We need our own ground clamp for arc welding, the thing that joins the return cable to the work. Our dealers sell welding sets to fabrication shops and site crews, and every set needs one. Think 50,000 a year, at a build cost of about €4. It gets rain, grinding dust and spatter, and it gets dropped. The welder puts it on with one gloved hand and it has to stay there by itself, on a clean plate edge or a bar.

It must carry 500 A at 35% duty. We sell it without cable. Buyers fit their own 70 mm² welding cable, which is up to 19.2 mm over the sheath with a conductor about 11 mm across. It should come off an M8 thread with the 13 mm spanner they already own, and a tug on the cable mustn't land on the electrical joint. The mouth should open at least 50 mm, for no more than 150 N of hand force. On 3 mm plate it should hold itself plus a metre of hanging cable. Somebody will crush it in a full fist, say 400 N, and that mustn't bend it. Keep it under 400 g. It has to drop into the accessory tray of our sets, which is 230 x 120 x 45 mm.

We're an ordinary metal goods firm: machining, welding, presses, a toolroom and an assembly bench. For castings, mouldings, springs, plating, turned parts, cable goods and fasteners we have regular suppliers. Show me what you'd build and where it falls short.

---

**What the clamp has to survive**

At 35% duty, 500 A heats like 500 × √0.35 = 296 A continuous. Three loads matter mechanically: the spring's force at the jaws, the squeeze that opens them, and a 400 N fist once the handles can close no further. On 3 mm plate the clamp must hold its own weight plus a metre of cable, about 13 N in all.

**One hand, so a spring and uncrossed levers**

A screw clamp would grip harder, but it needs a second hand or a long fiddle with gloves on. I use two levers on one pivot that do not cross, so squeezing the handles opens the jaws and a spring shuts them.

The spring could be a compression coil between the handles. Where it would sit, the handles' inner faces are 71 mm apart when shut and 29 mm apart when open. A coil with that stroke would stand right across the cable's way. A torsion spring round the pivot puts only its two legs between the handles.

**Steel for the levers, copper only where current runs**

Cast brass levers could carry the current themselves. At a casting wall of about 3 mm they would hold three times the metal of a 1 mm pressing, in a dearer alloy, and neither €4 nor 400 g allows that. So each lever is a channel of 1 mm HC340LA, a high-strength steel made for cold forming, zinc plated and yellow passivated. In 1.5 mm DC01 the clamp would weigh about 450 g, 50 g too much. The stronger steel costs more per kilo, though a third less of it is used, and it springs back more, which the dies must allow for. At 50,000 a year, dies for blanking, forming and piercing pay for themselves.

The outer lever is 34.5 mm wide at the pivot. The inner one is 32 mm and nests inside it with 0.25 mm a side. The two pairs of ears, far apart on the rivet, keep the jaws from slewing. With the rivet's ends the clamp is 37.5 mm deep, inside the 45 mm tray.

**Jaw force against hand force**

The spring is 3.8 mm spring steel wire at 19.2 mm mean diameter, with 6.4 turns. Its rate is E·I/L = 206,000 × 10.2 / 428 = 4,910 N·mm/rad, or 86 N·mm per degree, counting a third of each leg as active.

It is wound up 37.5° at rest. That gives 86 × 37.5 / 65 = 50 N where the contacts meet, 65 mm from the pivot. Opening adds 39°, so the hand works against 86 × 76.5 = 6,580 N·mm. That is 94 N at mid handle, 70 mm from the pivot, and 60 N at the handle ends.

Bending stress at full opening is 32 × 6,580 / (π × 3.8³) = 1,220 MPa, and about 1,430 MPa at the inside of the coil. Such wire breaks near 1,800 MPa, so I don't wind it further for more grip. Wound up, the coil has 1.2 mm of end room between the inner ears.

**A stop that takes a fist**

Opening ends when the handles' edges meet. Parallel handles of 27 and 24 mm in 1 mm sheet could slide past each other, so the inner handle flares from 24 to 32 mm and the edges cross, about 105 mm behind the pivot. The flare is also a mouth for the cable.

With 400 N midway between pivot and stop, the moment is 400 × 105 / 4 = 10,500 N·mm. Over a section modulus of about 60 mm³ that is 175 MPa, against a yield of at least 340 MPa. Resistance to dents goes with yield times thickness squared: 340 × 1² = 340, against 140 × 1.5² = 315 for 1.5 mm DC01, so the thinner back is no softer.

**Two contacts and a way round the pivot**

Each jaw has a bolted contact of 20 × 1.5 mm copper, bent into two arches. Round crests rub through light scale and keep flat work off the bolt's head. The rear arches meet when the clamp is shut, while the front ones stay 2 mm apart. Both contacts are the same piece, so one multi-slide tool makes all 100,000 a year.

The far contact's current could return through the pivot, which saves a part. But the rivet and spring would then carry it through loose steel joints. A bought 35 mm² copper braid takes it across instead. With half the current, 148 A, it runs at 4.2 A/mm², the same as the cable. It is 141 mm between holes, and the bolts stand about 80 mm apart when open, so it stays slack.

**A cable that comes off**

An M8 x 25 bolt holds the right contact and the braid, and its end is the terminal. The inner nut keeps that stack tight. The outer nut clamps only the lug, so changing the cable disturbs no other joint. Current reaches the lug through the jaw's steel back, the washer and the inner nut: 0.15 µΩ·m × 8.7 mm / 146 mm² = 9 µΩ, or 0.8 W at 296 A, before joint resistance.

The lug is 2 mm copper with an open barrel, which the buyer crimps round the conductor.

Between the coil and the lever's back there are only 17.5 mm, too few for a 19.2 mm cable. So the inner lever's back has a 46 x 21 mm hole alongside the pivot, and the cable lies partly in it on its way into the handle. A releasable cable tie, which the buyer adds, goes through two slots near the handle's end and takes the pull.

**Made and bought pieces**

- Levers: blanked, formed, then pierced, with the pivot holes made after forming so that they line up. The rim of the cable hole is rounded.
- Rivet: cold headed, with a hollow tail that is rolled over at assembly. A shoulder takes the setting force, so the levers stay free to turn.
- Spring: formed from wire in one run, then zinc plated and baked against hydrogen.
- Lug: blanked, formed and pierced in soft copper.
- Bought: the braid, low-head M8 socket screws, nuts and conical lock washers. No spanner fits between the arches, so a 5 mm hex key holds each screw.

**Putting it together**

1. Put a screw into each contact and slip an end of the braid over each screw.
2. Fit the inner lever on the long screw, then washer and nut. Do the same with the outer lever on the short one.
3. Nest the ears, and slide in the spring with its legs held wound up in a jig.
4. Push the rivet through and roll its tail.
5. Add the lug and the outer nut.

**Check against the brief**

- Tray, 230 x 120 x 45 mm: met, at 205 x 101 x 37.5 mm.
- Mouth, 50 mm: met at the front crests, which open 61 mm. The rear crests open only 43 mm, so thicker work is held at the front.
- Hand force, 150 N: met, 94 N at mid handle.
- One gloved hand: to be tested. The shut handles are 75 mm across at mid handle, and must be brought closer if a small hand in a thick glove can't span them.
- Full fist, 400 N: met by calculation in the 1 mm sheet, 175 MPa, about half the yield.
- Mass, 400 g: met, about 372 g. Leaving out the 53 g braid would save more, but would send current through the pivot. I keep the braid.
- Holding on 3 mm plate: to be tested. At a friction of 0.3 it slips at about 32 N on the rear crests and 22 N on the front ones, against 13 N needed. A long hanging lead needs support.
- 500 A at 35%: to be tested. 50 N is a modest contact force, the lug's neck is about half the cable's section, and the lug is fed through steel. If only the far contact touches clean metal, the braid runs at 296 / 35 = 8.5 A/mm², twice the cable's figure. The test must cover that, and a braid that overheats must be made thicker.
- Cable: M8 and a 13 mm spanner, met at the lug, but the tie has to be opened too. It must be a releasable one, which opens by hand. Passage of the thickest cable is to be tested, as I estimate only 19.6 mm of way with the jaws fully open. How well the tie holds a tug is also to be tested, and whether its catch, which lies under the hand, stays shut. The hole has no grommet, and its rim is only 1 mm thick. If tugging cuts the sheath there, the hole must be widened to take one.
- Cost, €4: not costed. Pressed steel levers, one contact for both jaws and standard fasteners serve it. Suppliers' quotes and our own press and bench times are needed before release.
- Rain, dust, spatter and drops: to be tested. The steel is zinc plated, but the contacts are sized for the spring's force only, not for blows on the jaws. What a drop does to the arches has to be worked out, and their copper thickened if they bend.
- Gripping a bar: **missed** under about 21 mm. Such a bar can sink between the arches and rest on the screws' heads instead of the copper, so it has to be gripped on the crests.

The contact must get a copper seat for such bars, closed over the screw's head once the screw is in, with a hole for the hex key. Its height has to be worked out for the thinnest one, and the two seats, with any copper added to the braid and the arches, must stay within the 28 g that are left.

The model that follows still has the contacts without a seat. They can't be released until that is put right.

design.py (build123d, millimetres) builds the pieces and their assembly, and ends with product, the parts list, where each made piece names the folder of its shop programs. Its other words: bodies: what moves as one, the first standing still; joins: how the copies of a body hold; joints: a tree, each at 0 in the pose drawn; stops: copies that meet at the end of a range; springs: their two ends; order: each copy with the way it comes from, and how far; show: about six seconds of the product at work; stands: false if it is held, hung or bolted down; set: formed after fitting; slings: cloth or cord fast to two bodies; in_place: wound, tied or threaded where it sits; yearly: how many are made in a year; spec: the ratings, loads, sizes and flows of such a product.

FILE: design.py
"""Welding ground clamp, 500 A: two pressed levers on a rivet, a torsion spring, bolted copper contacts, a braid and an open lug."""

from math import cos, pi, radians, sin, sqrt

from build123d import *


# Levers: x runs from the pivot toward the jaw, z from the outside of the back into the channel.
SHEET = 1
JAW_SLOPE = 10  # of each back to the centre line, when shut
TRAVEL = 39
PIVOT_Z = 30
OUTER_W = 34.5  # leaves the wound-up coil 1.2 of room between the inner ears
EAR_PLAY = 0.25  # a side
INNER_W = OUTER_W - 2 * (SHEET + EAR_PLAY)
# Widths at the jaw, the handle and its end. The inner handle flares as a mouth for the cable; there its edges
# cross the outer handle's, so that as the opening stop they can't slip past them
OUTER, INNER = (OUTER_W, 27, 27), (INNER_W, 24, 32)
BACK_R, HANDLE_R = 3.5, 6.5  # outside corners of the channel
TIP_X, WAIST_X, KNEE_X = 92.5, -14, -26
KNEE_R, KNEE_ANGLE = 50, 10.5
SWEEP_R, SWEEP_ANGLE, FLARE_L = 190, 28, 45
SWEEP_CENTRE = Vector(KNEE_X, 0, KNEE_R) + Vector(0, 0, -KNEE_R - SWEEP_R).rotate(Axis.Y, KNEE_ANGLE)
BOLT_X, BOLT_HOLE = 75, 8.4
KEY_W, KEY_DEEP, KEY_PLAY = 6, 3, 0.3  # a notch in the tip of the back takes the contact's tongue
CABLE_X, CABLE_L, CABLE_W, CABLE_RIM = 1, 46, 21, 0.4  # passes a 70 mm2 H01N2-D cable, up to 19.2 across; its rim is tumbled round
TIE_X, TIE_Y, TIE_L, TIE_W = -90, 3.3, 8, 2.5  # slots for a 4.8 cable tie, which takes the pull of the cable off the lug

# The edge of a side wall, as corners: x, z, radius.
NOTCH_Z, LOBE_Z, EAR_Z = 7, 12.3, 38.3
LOBES = [(TIP_X, LOBE_Z, 4.5), (85.8, LOBE_Z, 4), (82, NOTCH_Z, 2.5), (69.5, NOTCH_Z, 2.5), (66, LOBE_Z, 4.5), (61, LOBE_Z, 4.5), (57.5, NOTCH_Z, 3)]
THROAT, EAR_FRONT, EAR_REAR, HEEL = (13.7, 11, 19), (9.7, EAR_Z, 11), (-11, EAR_Z, 10), (-12, 21.5, 13)
GRIP, GRIP_END = [(-22.5, 10, 9), (-72, 18, 200)], (-118, 10.2, 9)
WALL = [(TIP_X, -10, 0), *LOBES, THROAT, EAR_FRONT, EAR_REAR, HEEL, *GRIP, GRIP_END, (-110.5, -10, 0)]

# Strap: its middle line, from the pivot with the clamp upright.
BRAID_W, BRAID_T = 20, 2  # 35 mm2 of copper, as pressed at its ends
BRAID_END, BRAID_LIFT = 85, 49  # along the lever: its end, and where it leaves the back
LOOP_X, LOOP_Z, LOOP_FOOT, LOOP_R = 15.5, 27.5, (7, 18.2), 13
STRAND_L, STRAND_W, STRAND_T, STRAND_ANGLE = 6.5, 2.4, 3, 35  # the plait of fine wires, drawn as ribs on a band
STRAND_PITCH, STRAND_ROWS = 5.3, 4

# Contacts: x from the bolt, z from the face that lies on the strap.
CONTACT_W, CONTACT_T = 20, 1.5
CONTACT_Z = SHEET + BRAID_T
FLAT_X, ROOT_R, TOE = 6.6, 1.2, 2
REAR, FRONT = (-1, 95, 3, 170, 0), (1, 90, 3.1, 180, 2)  # arches: side, bend at the root, inside radius, bend, gap between the shut crests

# Lug: x from the bolt, z from its underside. Its side outline is corners with their radii.
LUG_T, PALM_R, BARREL_X, LUG_END, SINK = 2, 9.5, -17.5, -36, 2.3
BARREL_W, BARREL_R, FLARE_R = 13, 4.5, 5  # the wings close round a 70 mm2 conductor, 11 across
BARREL_H = 14
LUG_SIDE = [(PALM_R + 1, -4, 0), (PALM_R + 1, LUG_T + 0.3, 0), (-12, LUG_T + 0.3, 6), (BARREL_X, 4, 3), (BARREL_X, BARREL_H, 2.5), (LUG_END, BARREL_H, 2), (LUG_END, -4, 0)]

# Rivet: z from under the head. The near ear sits between the shoulder and the rolled end.
RIVET_D, TAIL_D, HOLE_PLAY = 6, 5, 0.2
HEAD_D, HEAD_H, HEAD_RIM = 11, 2, 0.6
ROLL_D, ROLL_H, BORE_D, BORE_DEEP, BORE_CONE = 8.2, 1, 3.6, 1, 1

# Spring: its axis is z, its legs hang toward -y. The coil is loose round the rivet and is held in place by the friction of its feet.
WIRE, LEG_ANGLE = 3.8, 23  # with this coil: 50 N between the shut contacts, 60 N at the squeezed handle ends
COIL_R, COIL_PITCH, FULL_TURNS, PRELOAD = 9.6, 3.85, 6, 37.5  # the largest coil that lies within the ears
SET_AT, FOOT_Z, FOOT_ANGLE, FOOT_L, WIRE_BEND_R = 12, 3.5, 8, 10, 8  # legs set in to bear on the flat of the back, one each side of the cable
COIL_ANGLE = 360 * FULL_TURNS + 180 - 2 * LEG_ANGLE
COIL_L = COIL_PITCH * COIL_ANGLE / 360

# Fasteners, M8 x 1.25: ISO 4032 nuts, conical lock washers, DIN 7984 low-head screws.
THREAD, PITCH, FLATS, NUT_H, HEX_CHAMFER, TIP_CHAMFER = 8, 1.25, 13, 6.8, 0.8, 0.6
BOLT_HEAD_D, BOLT_HEAD_H, BOLT_HEAD_R, SOCKET, SOCKET_DEEP = 13, 5, 0.8, 5, 3.8  # no spanner fits between the arches, so a hex key holds the head
WASHER_D, WASHER_BORE, WASHER_T = 16, 8.2, 0.9
JAW_BOLT, TERMINAL_BOLT = 14, 25  # lengths under the head

# Places
PIVOT_HEIGHT = 108.5
PIVOT = Pos(0, 0, PIVOT_HEIGHT)
LEFT = Rot(0, 90 + JAW_SLOPE, 0) * Rot(0, 0, 180) * Pos(0, 0, -PIVOT_Z)
RIGHT = Rot(0, 0, 180) * LEFT
ACROSS = Rot(90, 0, 0)  # z toward the viewer
STANDING, HANGING = (Align.CENTER, Align.CENTER, Align.MIN), (Align.CENTER, Align.CENTER, Align.MAX)


def spot(place, *point):
    return (place * Pos(*point)).position


def outline(corners):
    """A closed outline from (x, y, corner radius)."""
    with BuildSketch() as sketch:
        Polygon(*[c[:2] for c in corners], align=None)
        for x, y, radius in corners:
            if radius:
                fillet(sketch.vertices().sort_by_distance((x, y, 0))[0], radius)
    return sketch.face()


def channel_at(widths, x):
    """A lever's width and corner radius at x: it narrows in the waist, and may flare from the top of the sweep."""
    jaw, handle, end = widths
    waist = (1 - cos(pi * min(max((WAIST_X - x) / (WAIST_X - KNEE_X), 0), 1))) / 2
    flare = max((SWEEP_CENTRE.X - x) / FLARE_L, 0) ** 3
    return jaw + (handle - jaw) * waist + (end - handle) * flare, BACK_R + (HANDLE_R - BACK_R) * waist


def channel_section(widths, x, inset, height=48):
    """A lever's outside at x, or inset its inside."""
    width, radius = channel_at(widths, x)
    half, radius = width / 2 - inset, radius - inset
    return Plane.YZ.offset(x) * outline([(-half, inset, radius), (half, inset, radius), (half, height, 0), (-half, height, 0)])


def lever_form(widths, inset, past=6):
    """What a lever's sheet is wrapped round: straight jaw, waist, knee, swept handle and its flare."""
    knee, flared = Axis((KNEE_X, 0, KNEE_R), (0, 1, 0)), widths[2] > widths[1]
    waist = [channel_section(widths, WAIST_X + (KNEE_X - WAIST_X) * k / 6, inset) for k in range(7)]
    flare = [Pos(0, 0, SWEEP_CENTRE.Z + sqrt((SWEEP_R + inset) ** 2 - run**2) - inset) * channel_section(widths, SWEEP_CENTRE.X - run, inset)
             for run in ((FLARE_L + past) * k / 6 for k in range(7))]
    with BuildPart() as form:
        extrude(waist[0], TIP_X + past - WAIST_X, dir=(1, 0, 0))
        loft(waist)
        revolve(waist[-1], knee, KNEE_ANGLE)
        revolve(waist[-1].rotate(knee, KNEE_ANGLE), Axis(SWEEP_CENTRE, (0, -1, 0)), KNEE_ANGLE if flared else SWEEP_ANGLE)
        if flared:
            loft(flare)
    return form.part


def make_lever(widths, near_hole, for_cable):
    outer, inner, wall = lever_form(widths, 0), lever_form(widths, SHEET), outline(WALL)
    with BuildPart() as lever:
        add(outer)
        add(inner, mode=Mode.SUBTRACT)
        with BuildSketch(Plane.XZ):
            add(wall)
        extrude(amount=OUTER_W, both=True, mode=Mode.INTERSECT)
        for side, pin in ((1, near_hole), (-1, RIVET_D)):
            with BuildSketch(Plane.XZ), Locations((0, PIVOT_Z)):
                Circle((pin + HOLE_PLAY) / 2)
            extrude(amount=OUTER_W, dir=(0, side, 0), mode=Mode.SUBTRACT)
        with BuildSketch():
            with Locations((BOLT_X, 0)):
                Circle(BOLT_HOLE / 2)
            with Locations((TIP_X, 0)):
                RectangleRounded(2 * KEY_DEEP, KEY_W + KEY_PLAY, SHEET / 2)
            if for_cable:
                with Locations((TIE_X, TIE_Y), (TIE_X, -TIE_Y)):
                    SlotOverall(TIE_L, TIE_W)
        extrude(amount=6 * SHEET, both=True, mode=Mode.SUBTRACT)
        if for_cable:
            with BuildSketch(), Locations((CABLE_X, 0)):
                SlotOverall(CABLE_L, CABLE_W)
            extrude(amount=2 * SHEET, both=True, mode=Mode.SUBTRACT)
            fillet([edge for edge in lever.edges(Select.LAST) if edge.bounding_box().size.Z < SHEET / 2], CABLE_RIM)
    return lever.part


def make_outer_lever():
    return make_lever(OUTER, TAIL_D, for_cable=False)


def make_inner_lever():
    return make_lever(INNER, RIVET_D, for_cable=True)


def arm(side, lean, radius, bend, gap):
    """One side of a contact from its flat outward, as bends: angle (up is +), inside radius, straight after it.
    The crest stands gap / 2 off the centre line. The front leg stands on the lever's back, the rear one lays a toe on the strap."""
    rise, fall, slope, reach = radians(lean), radians(bend - lean), radians(JAW_SLOPE), ROOT_R + radius + CONTACT_T
    x, z = BOLT_X + side * (FLAT_X + reach * sin(rise)), CONTACT_T + ROOT_R - reach * cos(rise)
    riser = ((PIVOT_Z - CONTACT_Z - z) * cos(slope) - x * sin(slope) - radius - CONTACT_T - gap / 2) / sin(rise + side * slope)
    drop = z + riser * sin(rise) + radius * cos(fall)
    if side > 0:
        return [(lean, ROOT_R, riser), (-bend, radius, drop + BRAID_T)]
    return [(lean, ROOT_R, riser), (-bend, radius, (drop - (ROOT_R + CONTACT_T) * (1 - cos(fall))) / sin(fall)), (bend - lean, ROOT_R, TOE)]


def make_contact():
    with BuildPart() as contact:
        for side, *arch in (REAR, FRONT):
            with BuildLine(Plane.XZ) as middle:
                last = Line((0, CONTACT_T / 2), (side * FLAT_X, CONTACT_T / 2))
                for angle, radius, straight in arm(side, *arch):
                    arc = JernArc(last @ 1, last % 1, radius + CONTACT_T / 2, side * angle)
                    last = PolarLine(arc @ 1, straight, direction=arc % 1)
            with BuildSketch(Plane.YZ):
                Rectangle(CONTACT_W, CONTACT_T, align=(Align.CENTER, Align.MIN))
            sweep(path=middle.wire())
        with BuildSketch(contact.faces().sort_by(Axis.Z)[0]):  # the tongue on the front leg
            Rectangle(CONTACT_T, KEY_W)
        extrude(amount=SHEET)
        Cylinder(BOLT_HOLE / 2, CONTACT_T, align=STANDING, mode=Mode.SUBTRACT)
    return contact.part


def lug_form(inset, past=4):
    """What the lug's sheet is wrapped round: the barrel's sunken trough, which flares out flat toward the palm."""
    half, flare = BARREL_W / 2 + LUG_T - inset, FLARE_R + inset
    rear, front, top = LUG_END - past, PALM_R + past, BARREL_H + 2 * past
    floor = outline([(rear, inset - SINK, 0), (BARREL_X, inset - SINK, 12), (-PALM_R, inset, 12), (front, inset, 0), (front, top, 0), (rear, top, 0)])
    with BuildPart() as form:
        with BuildSketch():
            with BuildLine():
                Polyline((rear, 0), (rear, half), (BARREL_X, half))
                end = JernArc((BARREL_X, half), (1, 0), flare, 90) @ 1
                Polyline(end, (end.X, 2 * PALM_R), (front, 2 * PALM_R), (front, 0))
                mirror(about=Plane.XZ)
            make_face()
        extrude(amount=2 * top, both=True)
        with BuildSketch(Plane.XZ):
            add(floor)
        extrude(amount=3 * PALM_R, both=True, mode=Mode.INTERSECT)
        flanks = form.edges().filter_by(Axis.X).filter_by_position(Axis.X, LUG_END, BARREL_X).group_by(Axis.Z)[0]
        fillet(flanks, BARREL_R + LUG_T - inset)
    return form.part


def make_lug():
    outer, inner, side = lug_form(0), lug_form(LUG_T), outline(LUG_SIDE)
    with BuildPart() as lug:
        add(outer)
        add(inner, mode=Mode.SUBTRACT)
        with BuildSketch(Plane.XZ):
            add(side)
        extrude(amount=2 * PALM_R, both=True, mode=Mode.INTERSECT)
        with BuildSketch():
            Circle(PALM_R)
            Rectangle(1 - LUG_END, 2 * PALM_R, align=(Align.MAX, Align.CENTER))
            Circle(BOLT_HOLE / 2, mode=Mode.SUBTRACT)
        extrude(amount=2 * BARREL_H, both=True, mode=Mode.INTERSECT)
    return lug.part


def make_rivet(tail=None):
    """The rivet as set; with a tail, as headed, its tube standing that far out of the near ear."""
    shoulder, floor, crest = OUTER_W - SHEET, OUTER_W - BORE_DEEP, OUTER_W + ROLL_H
    with BuildPart() as rivet:
        with BuildSketch(Plane.XZ):
            with BuildLine():
                TangentArc((0, -HEAD_H), (HEAD_D / 2, -HEAD_RIM), tangent=(1, 0))
                Polyline((HEAD_D / 2, -HEAD_RIM), (HEAD_D / 2, 0), (RIVET_D / 2, 0), (RIVET_D / 2, shoulder), (TAIL_D / 2, shoulder), (TAIL_D / 2, OUTER_W))
                if tail:
                    Polyline((TAIL_D / 2, OUTER_W), (TAIL_D / 2, OUTER_W + tail), (BORE_D / 2, OUTER_W + tail), (BORE_D / 2, OUTER_W))
                else:
                    Line((TAIL_D / 2, OUTER_W), (ROLL_D / 2, OUTER_W))
                    FilletPolyline((ROLL_D / 2, OUTER_W), (ROLL_D / 2, crest), (ROLL_D / 2 - ROLL_H, crest), (BORE_D / 2, OUTER_W), radius=(TAIL_D - BORE_D) / 2)
                Polyline((BORE_D / 2, OUTER_W), (BORE_D / 2, floor), (0, floor - BORE_CONE), (0, -HEAD_H))
            make_face()
        revolve(axis=Axis.Z)
    return rivet.part


def spring_leg():
    """Corners of the right leg: where it leaves the coil, its set, its ankle and its tip. The foot lies on the handle's back."""
    out, down = Vector(1, 0).rotate(Axis.Z, LEG_ANGLE), Vector(0, -1).rotate(Axis.Z, LEG_ANGLE)
    press, foot = Vector(1, 0).rotate(Axis.Z, FOOT_ANGLE), Vector(0, -1).rotate(Axis.Z, FOOT_ANGLE)
    centre = spot(ACROSS.inverse() * RIGHT, *SWEEP_CENTRE)
    start = out * COIL_R + Vector(0, 0, COIL_L / 2)
    length = ((centre - start).dot(press) - (SWEEP_R + SHEET + WIRE / 2)) / down.dot(press)
    ankle = out * COIL_R + down * length + Vector(0, 0, FOOT_Z)
    return [start, start + down * SET_AT, ankle, ankle + foot * FOOT_L]


def make_spring():
    start, *corners = spring_leg()
    coil = Helix(COIL_PITCH, COIL_L, COIL_R, lefthand=True).moved(Pos(0, 0, -COIL_L / 2) * Rot(0, 0, 180 - LEG_ANGLE))
    leg = FilletPolyline(start, start + coil % 1, *corners, radius=WIRE_BEND_R).wire()
    with BuildPart() as spring:
        for path in (coil, leg, leg.rotate(Axis.Y, 180)):
            with BuildSketch(Plane(path @ 0, z_dir=path % 0)):
                Circle(WIRE / 2)
            sweep(path=path, is_frenet=path is coil)
        with BuildSketch():  # close wound: the hair gaps between the turns are drawn shut
            Circle(COIL_R + WIRE / 4)
            Circle(COIL_R - WIRE / 4, mode=Mode.SUBTRACT)
        extrude(amount=COIL_L / 2, both=True)
    return spring.part


def make_strap():
    """Flat copper braid, its ends pressed and punched."""
    right = [spot(RIGHT, x, 0, SHEET + BRAID_T / 2) for x in (BRAID_END, BRAID_LIFT)] + [Vector(LOOP_X, 0, LOOP_Z), Vector(LOOP_FOOT[0], 0, LOOP_FOOT[1])]
    path = FilletPolyline(*right, *[Vector(-p.X, 0, p.Z) for p in reversed(right)], radius=LOOP_R).wire()
    count = int((path.length / 2 - (BRAID_END - BRAID_LIFT)) / STRAND_PITCH) - 1
    stations = [0.5 + k * STRAND_PITCH / path.length for k in range(-count, count + 1)]
    with BuildPart() as strap:
        with BuildSketch(Plane(path @ 0, x_dir=(0, 1, 0), z_dir=path % 0)):
            RectangleRounded(BRAID_W, BRAID_T, BRAID_T / 4)
        sweep(path=path)
        with BuildSketch(*[Plane(path @ s, x_dir=path % s, z_dir=(path % s).cross(Vector(0, 1, 0))) for s in stations]):
            for row in range(STRAND_ROWS):
                with Locations((0, (row - (STRAND_ROWS - 1) / 2) * STRAND_PITCH)):
                    SlotOverall(STRAND_L, STRAND_W, rotation=STRAND_ANGLE * (-1) ** row)
        extrude(amount=STRAND_T / 2, both=True)
        with Locations(*[jaw * Pos(BOLT_X, 0, SHEET) for jaw in (LEFT, RIGHT)]):
            Cylinder(BOLT_HOLE / 2, 3 * BRAID_T, mode=Mode.SUBTRACT)
    return strap.part


def make_bolt(length):
    with BuildPart() as bolt:
        Cylinder(BOLT_HEAD_D / 2, BOLT_HEAD_H, align=STANDING)
        fillet(bolt.edges().sort_by(Axis.Z)[-1], BOLT_HEAD_R)
        Cylinder(THREAD / 2, length, align=HANGING)
        chamfer(bolt.edges().sort_by(Axis.Z)[0], TIP_CHAMFER)
        with BuildSketch(Plane.XY.offset(BOLT_HEAD_H)):
            RegularPolygon(SOCKET / 2, 6, major_radius=False)
        extrude(amount=-SOCKET_DEEP, mode=Mode.SUBTRACT)
    return bolt.part


def make_nut():
    flat, corner = FLATS / 2, FLATS / 2 / cos(radians(30)) + 0.1
    with BuildPart() as nut:
        with BuildSketch(Plane.XZ):
            Polygon((0, 0), (flat, 0), (corner, HEX_CHAMFER), (corner, NUT_H - HEX_CHAMFER), (flat, NUT_H), (0, NUT_H), align=None)
        revolve(axis=Axis.Z)
        with BuildSketch():
            RegularPolygon(flat, 6, major_radius=False)
        extrude(amount=NUT_H, mode=Mode.INTERSECT)
        Hole(THREAD / 2)
    return nut.part


def make_washer():
    """A conical spring washer, pressed flat."""
    with BuildPart() as washer:
        Cylinder(WASHER_D / 2, WASHER_T, align=STANDING)
        Hole(WASHER_BORE / 2)
    return washer.part


def inside(jaw, z):
    """On a jaw's bolt, z inside its back."""
    return PIVOT * jaw * Pos(BOLT_X, 0, z)


def outside(jaw, z, turn=0):
    """On a jaw's bolt, z outside its back, facing away."""
    return inside(jaw, -z) * Rot(180, 0, turn)


if __name__ == "__main__":
    contact, washer, nut = make_contact(), make_washer(), make_nut()
    assembly = Compound(children=[
        PIVOT * LEFT * make_outer_lever(),  # Outer lever-1
        PIVOT * RIGHT * make_inner_lever(),  # Inner lever-1
        PIVOT * Pos(0, OUTER_W / 2, 0) * ACROSS * make_rivet(),  # Rivet-1
        PIVOT * ACROSS * make_spring(),  # Spring-1
        PIVOT * make_strap(),  # Strap-1
        *[inside(jaw, CONTACT_Z) * contact for jaw in (LEFT, RIGHT)],  # Contact
        inside(LEFT, CONTACT_Z + CONTACT_T) * make_bolt(JAW_BOLT),  # Jaw bolt-1
        inside(RIGHT, CONTACT_Z + CONTACT_T) * make_bolt(TERMINAL_BOLT),  # Terminal bolt-1
        *[outside(jaw, 0) * washer for jaw in (LEFT, RIGHT)],  # Washer
        *[outside(jaw, WASHER_T, 90) * nut for jaw in (LEFT, RIGHT)],  # Nut
        outside(RIGHT, WASHER_T + NUT_H) * make_lug(),  # Lug-1
        outside(RIGHT, WASHER_T + NUT_H + LUG_T) * nut,  # Nut-3
    ])


def way(jaw, z):
    """Square to a jaw's back: z = 1 toward the other jaw, -1 away from it."""
    return spot(jaw, 0, 0, z) - spot(jaw, 0, 0, 0)


def screw(length):
    return {"bought": f"low-head socket screw M8 x {length}, DIN 7984, zinc plated", "material": "zinc steel", "finish": "zinc steel",
            "threads": [{"male": True, "d": THREAD, "pitch": PITCH, "from": [0, 0, 0], "to": [0, 0, -length]}]}


LEFT_JAW, RIGHT_JAW = ["Contact-1", "Jaw bolt-1", "Washer-1", "Nut-1"], ["Contact-2", "Terminal bolt-1", "Washer-2", "Nut-2", "Lug-1", "Nut-3"]
SPRING_TIP = spring_leg()[-1]
YELLOW_ZINC = "#b3a23f zinc steel"

product = {
    "name": "Welding ground clamp, 500 A",
    "yearly": 50000,
    "pieces": {
        "Outer lever": {"folder": "outer_lever", "material": "steel HC340LA", "finish": YELLOW_ZINC},
        "Inner lever": {"folder": "inner_lever", "material": "steel HC340LA", "finish": YELLOW_ZINC},
        "Rivet": {"folder": "rivet", "material": "cold-heading steel C10C", "finish": "zinc steel", "set": True},
        "Spring": {"folder": "spring", "material": "spring steel", "finish": "zinc steel"},  # music wire
        "Contact": {"folder": "contact", "material": "copper", "finish": "copper"},  # quarter-hard strip
        "Lug": {"folder": "lug", "material": "copper", "finish": "copper"},
        "Strap": {"bought": "flat copper braid earth strap, 35 mm2, 141 between holes for M8, pressed ends", "material": "copper braid", "finish": "copper", "grams": 53},
        "Jaw bolt": screw(JAW_BOLT),
        "Terminal bolt": screw(TERMINAL_BOLT),
        "Washer": {"bought": "conical lock washer M8, 8.2 x 16 x 0.9, pressed flat", "material": "zinc steel", "finish": YELLOW_ZINC, "grams": 1.05},
        "Nut": {"bought": "ISO4032 M8", "finish": "zinc steel"},
    },
    "bodies": {"left": ["Outer lever-1", "Rivet-1", *LEFT_JAW], "right": ["Inner lever-1", *RIGHT_JAW]},
    "joins": [["Rivet-1", "Outer lever-1", "stake"]],  # the hollow tail is rolled over on the near ear
    "joints": [{"name": "open", "type": "hinge", "on": "left", "moves": "right", "at": PIVOT.position, "axis": [0, 1, 0], "range": [0, TRAVEL]}],
    "stops": [{"joint": "open", "at": 0, "between": ["Contact-1", "Contact-2"]}, {"joint": "open", "at": TRAVEL, "between": ["Outer lever-1", "Inner lever-1"]}],
    "springs": [{"copy": "Spring-1", "from": ["left", spot(PIVOT * ACROSS * Rot(0, 180, 0), *SPRING_TIP)], "to": ["right", spot(PIVOT * ACROSS, *SPRING_TIP)]}],
    "slings": [["Strap-1", "left", "right"]],

    "order": [
        {"put": ["Contact-2"]},
        {"put": ["Terminal bolt-1"], "from": way(RIGHT, 1), "travel": 40},
        {"group": "left contact", "steps": [{"put": ["Contact-1"]}, {"put": ["Jaw bolt-1"], "from": way(LEFT, 1), "travel": 30}]},
        {"put": ["@left contact"], "from": way(LEFT, -1), "travel": 30},
        {"put": ["Strap-1"], "in_place": "threaded"},  # the limp braid is spread, and an end slipped over each bolt
        {"put": ["Inner lever-1"], "from": way(RIGHT, -1), "travel": 50},
        {"put": ["Washer-2"], "from": way(RIGHT, -1), "travel": 25},
        {"put": ["Nut-2"], "from": way(RIGHT, -1), "travel": 25},
        {"put": ["Outer lever-1"], "from": way(LEFT, -1), "travel": 50},
        {"put": ["Washer-1"], "from": way(LEFT, -1), "travel": 15},
        {"put": ["Nut-1"], "from": way(LEFT, -1), "travel": 15},
        {"put": ["Spring-1"], "from": [0, 0, -1], "travel": 130},  # a jig holds its legs wound up by the preload until the rivet is in
        {"put": ["Rivet-1"], "from": [0, 1, 0], "travel": 45},
        {"put": ["Lug-1"], "from": way(RIGHT, -1), "travel": 20},
        {"put": ["Nut-3"], "from": way(RIGHT, -1), "travel": 20},
    ],
    "show": [{"move": {"open": TRAVEL}, "seconds": 1.8}, {"move": {"open": 0}, "seconds": 1.2}, {"move": {"open": TRAVEL}, "seconds": 1.8}, {"move": {"open": 0}, "seconds": 1.2}],
    "stands": False,  # it hangs on the work by its jaws

    "spec": {
        "size": [101, 37.5, 205],
        "grams": 400,
        "mates": [["Terminal bolt-1", "M8"]],
        "loads": [
            {"joint": "open", "newtons": 150},  # the most that opening may take; it works against the spring, not the work
            {"on": "Inner lever-1", "newtons": 400, "way": [-1, 0, 0], "at": spot(PIVOT * RIGHT, SWEEP_CENTRE.X, 0, SWEEP_CENTRE.Z + SWEEP_R)},  # a full grip, at mid handle
        ],
    },
}
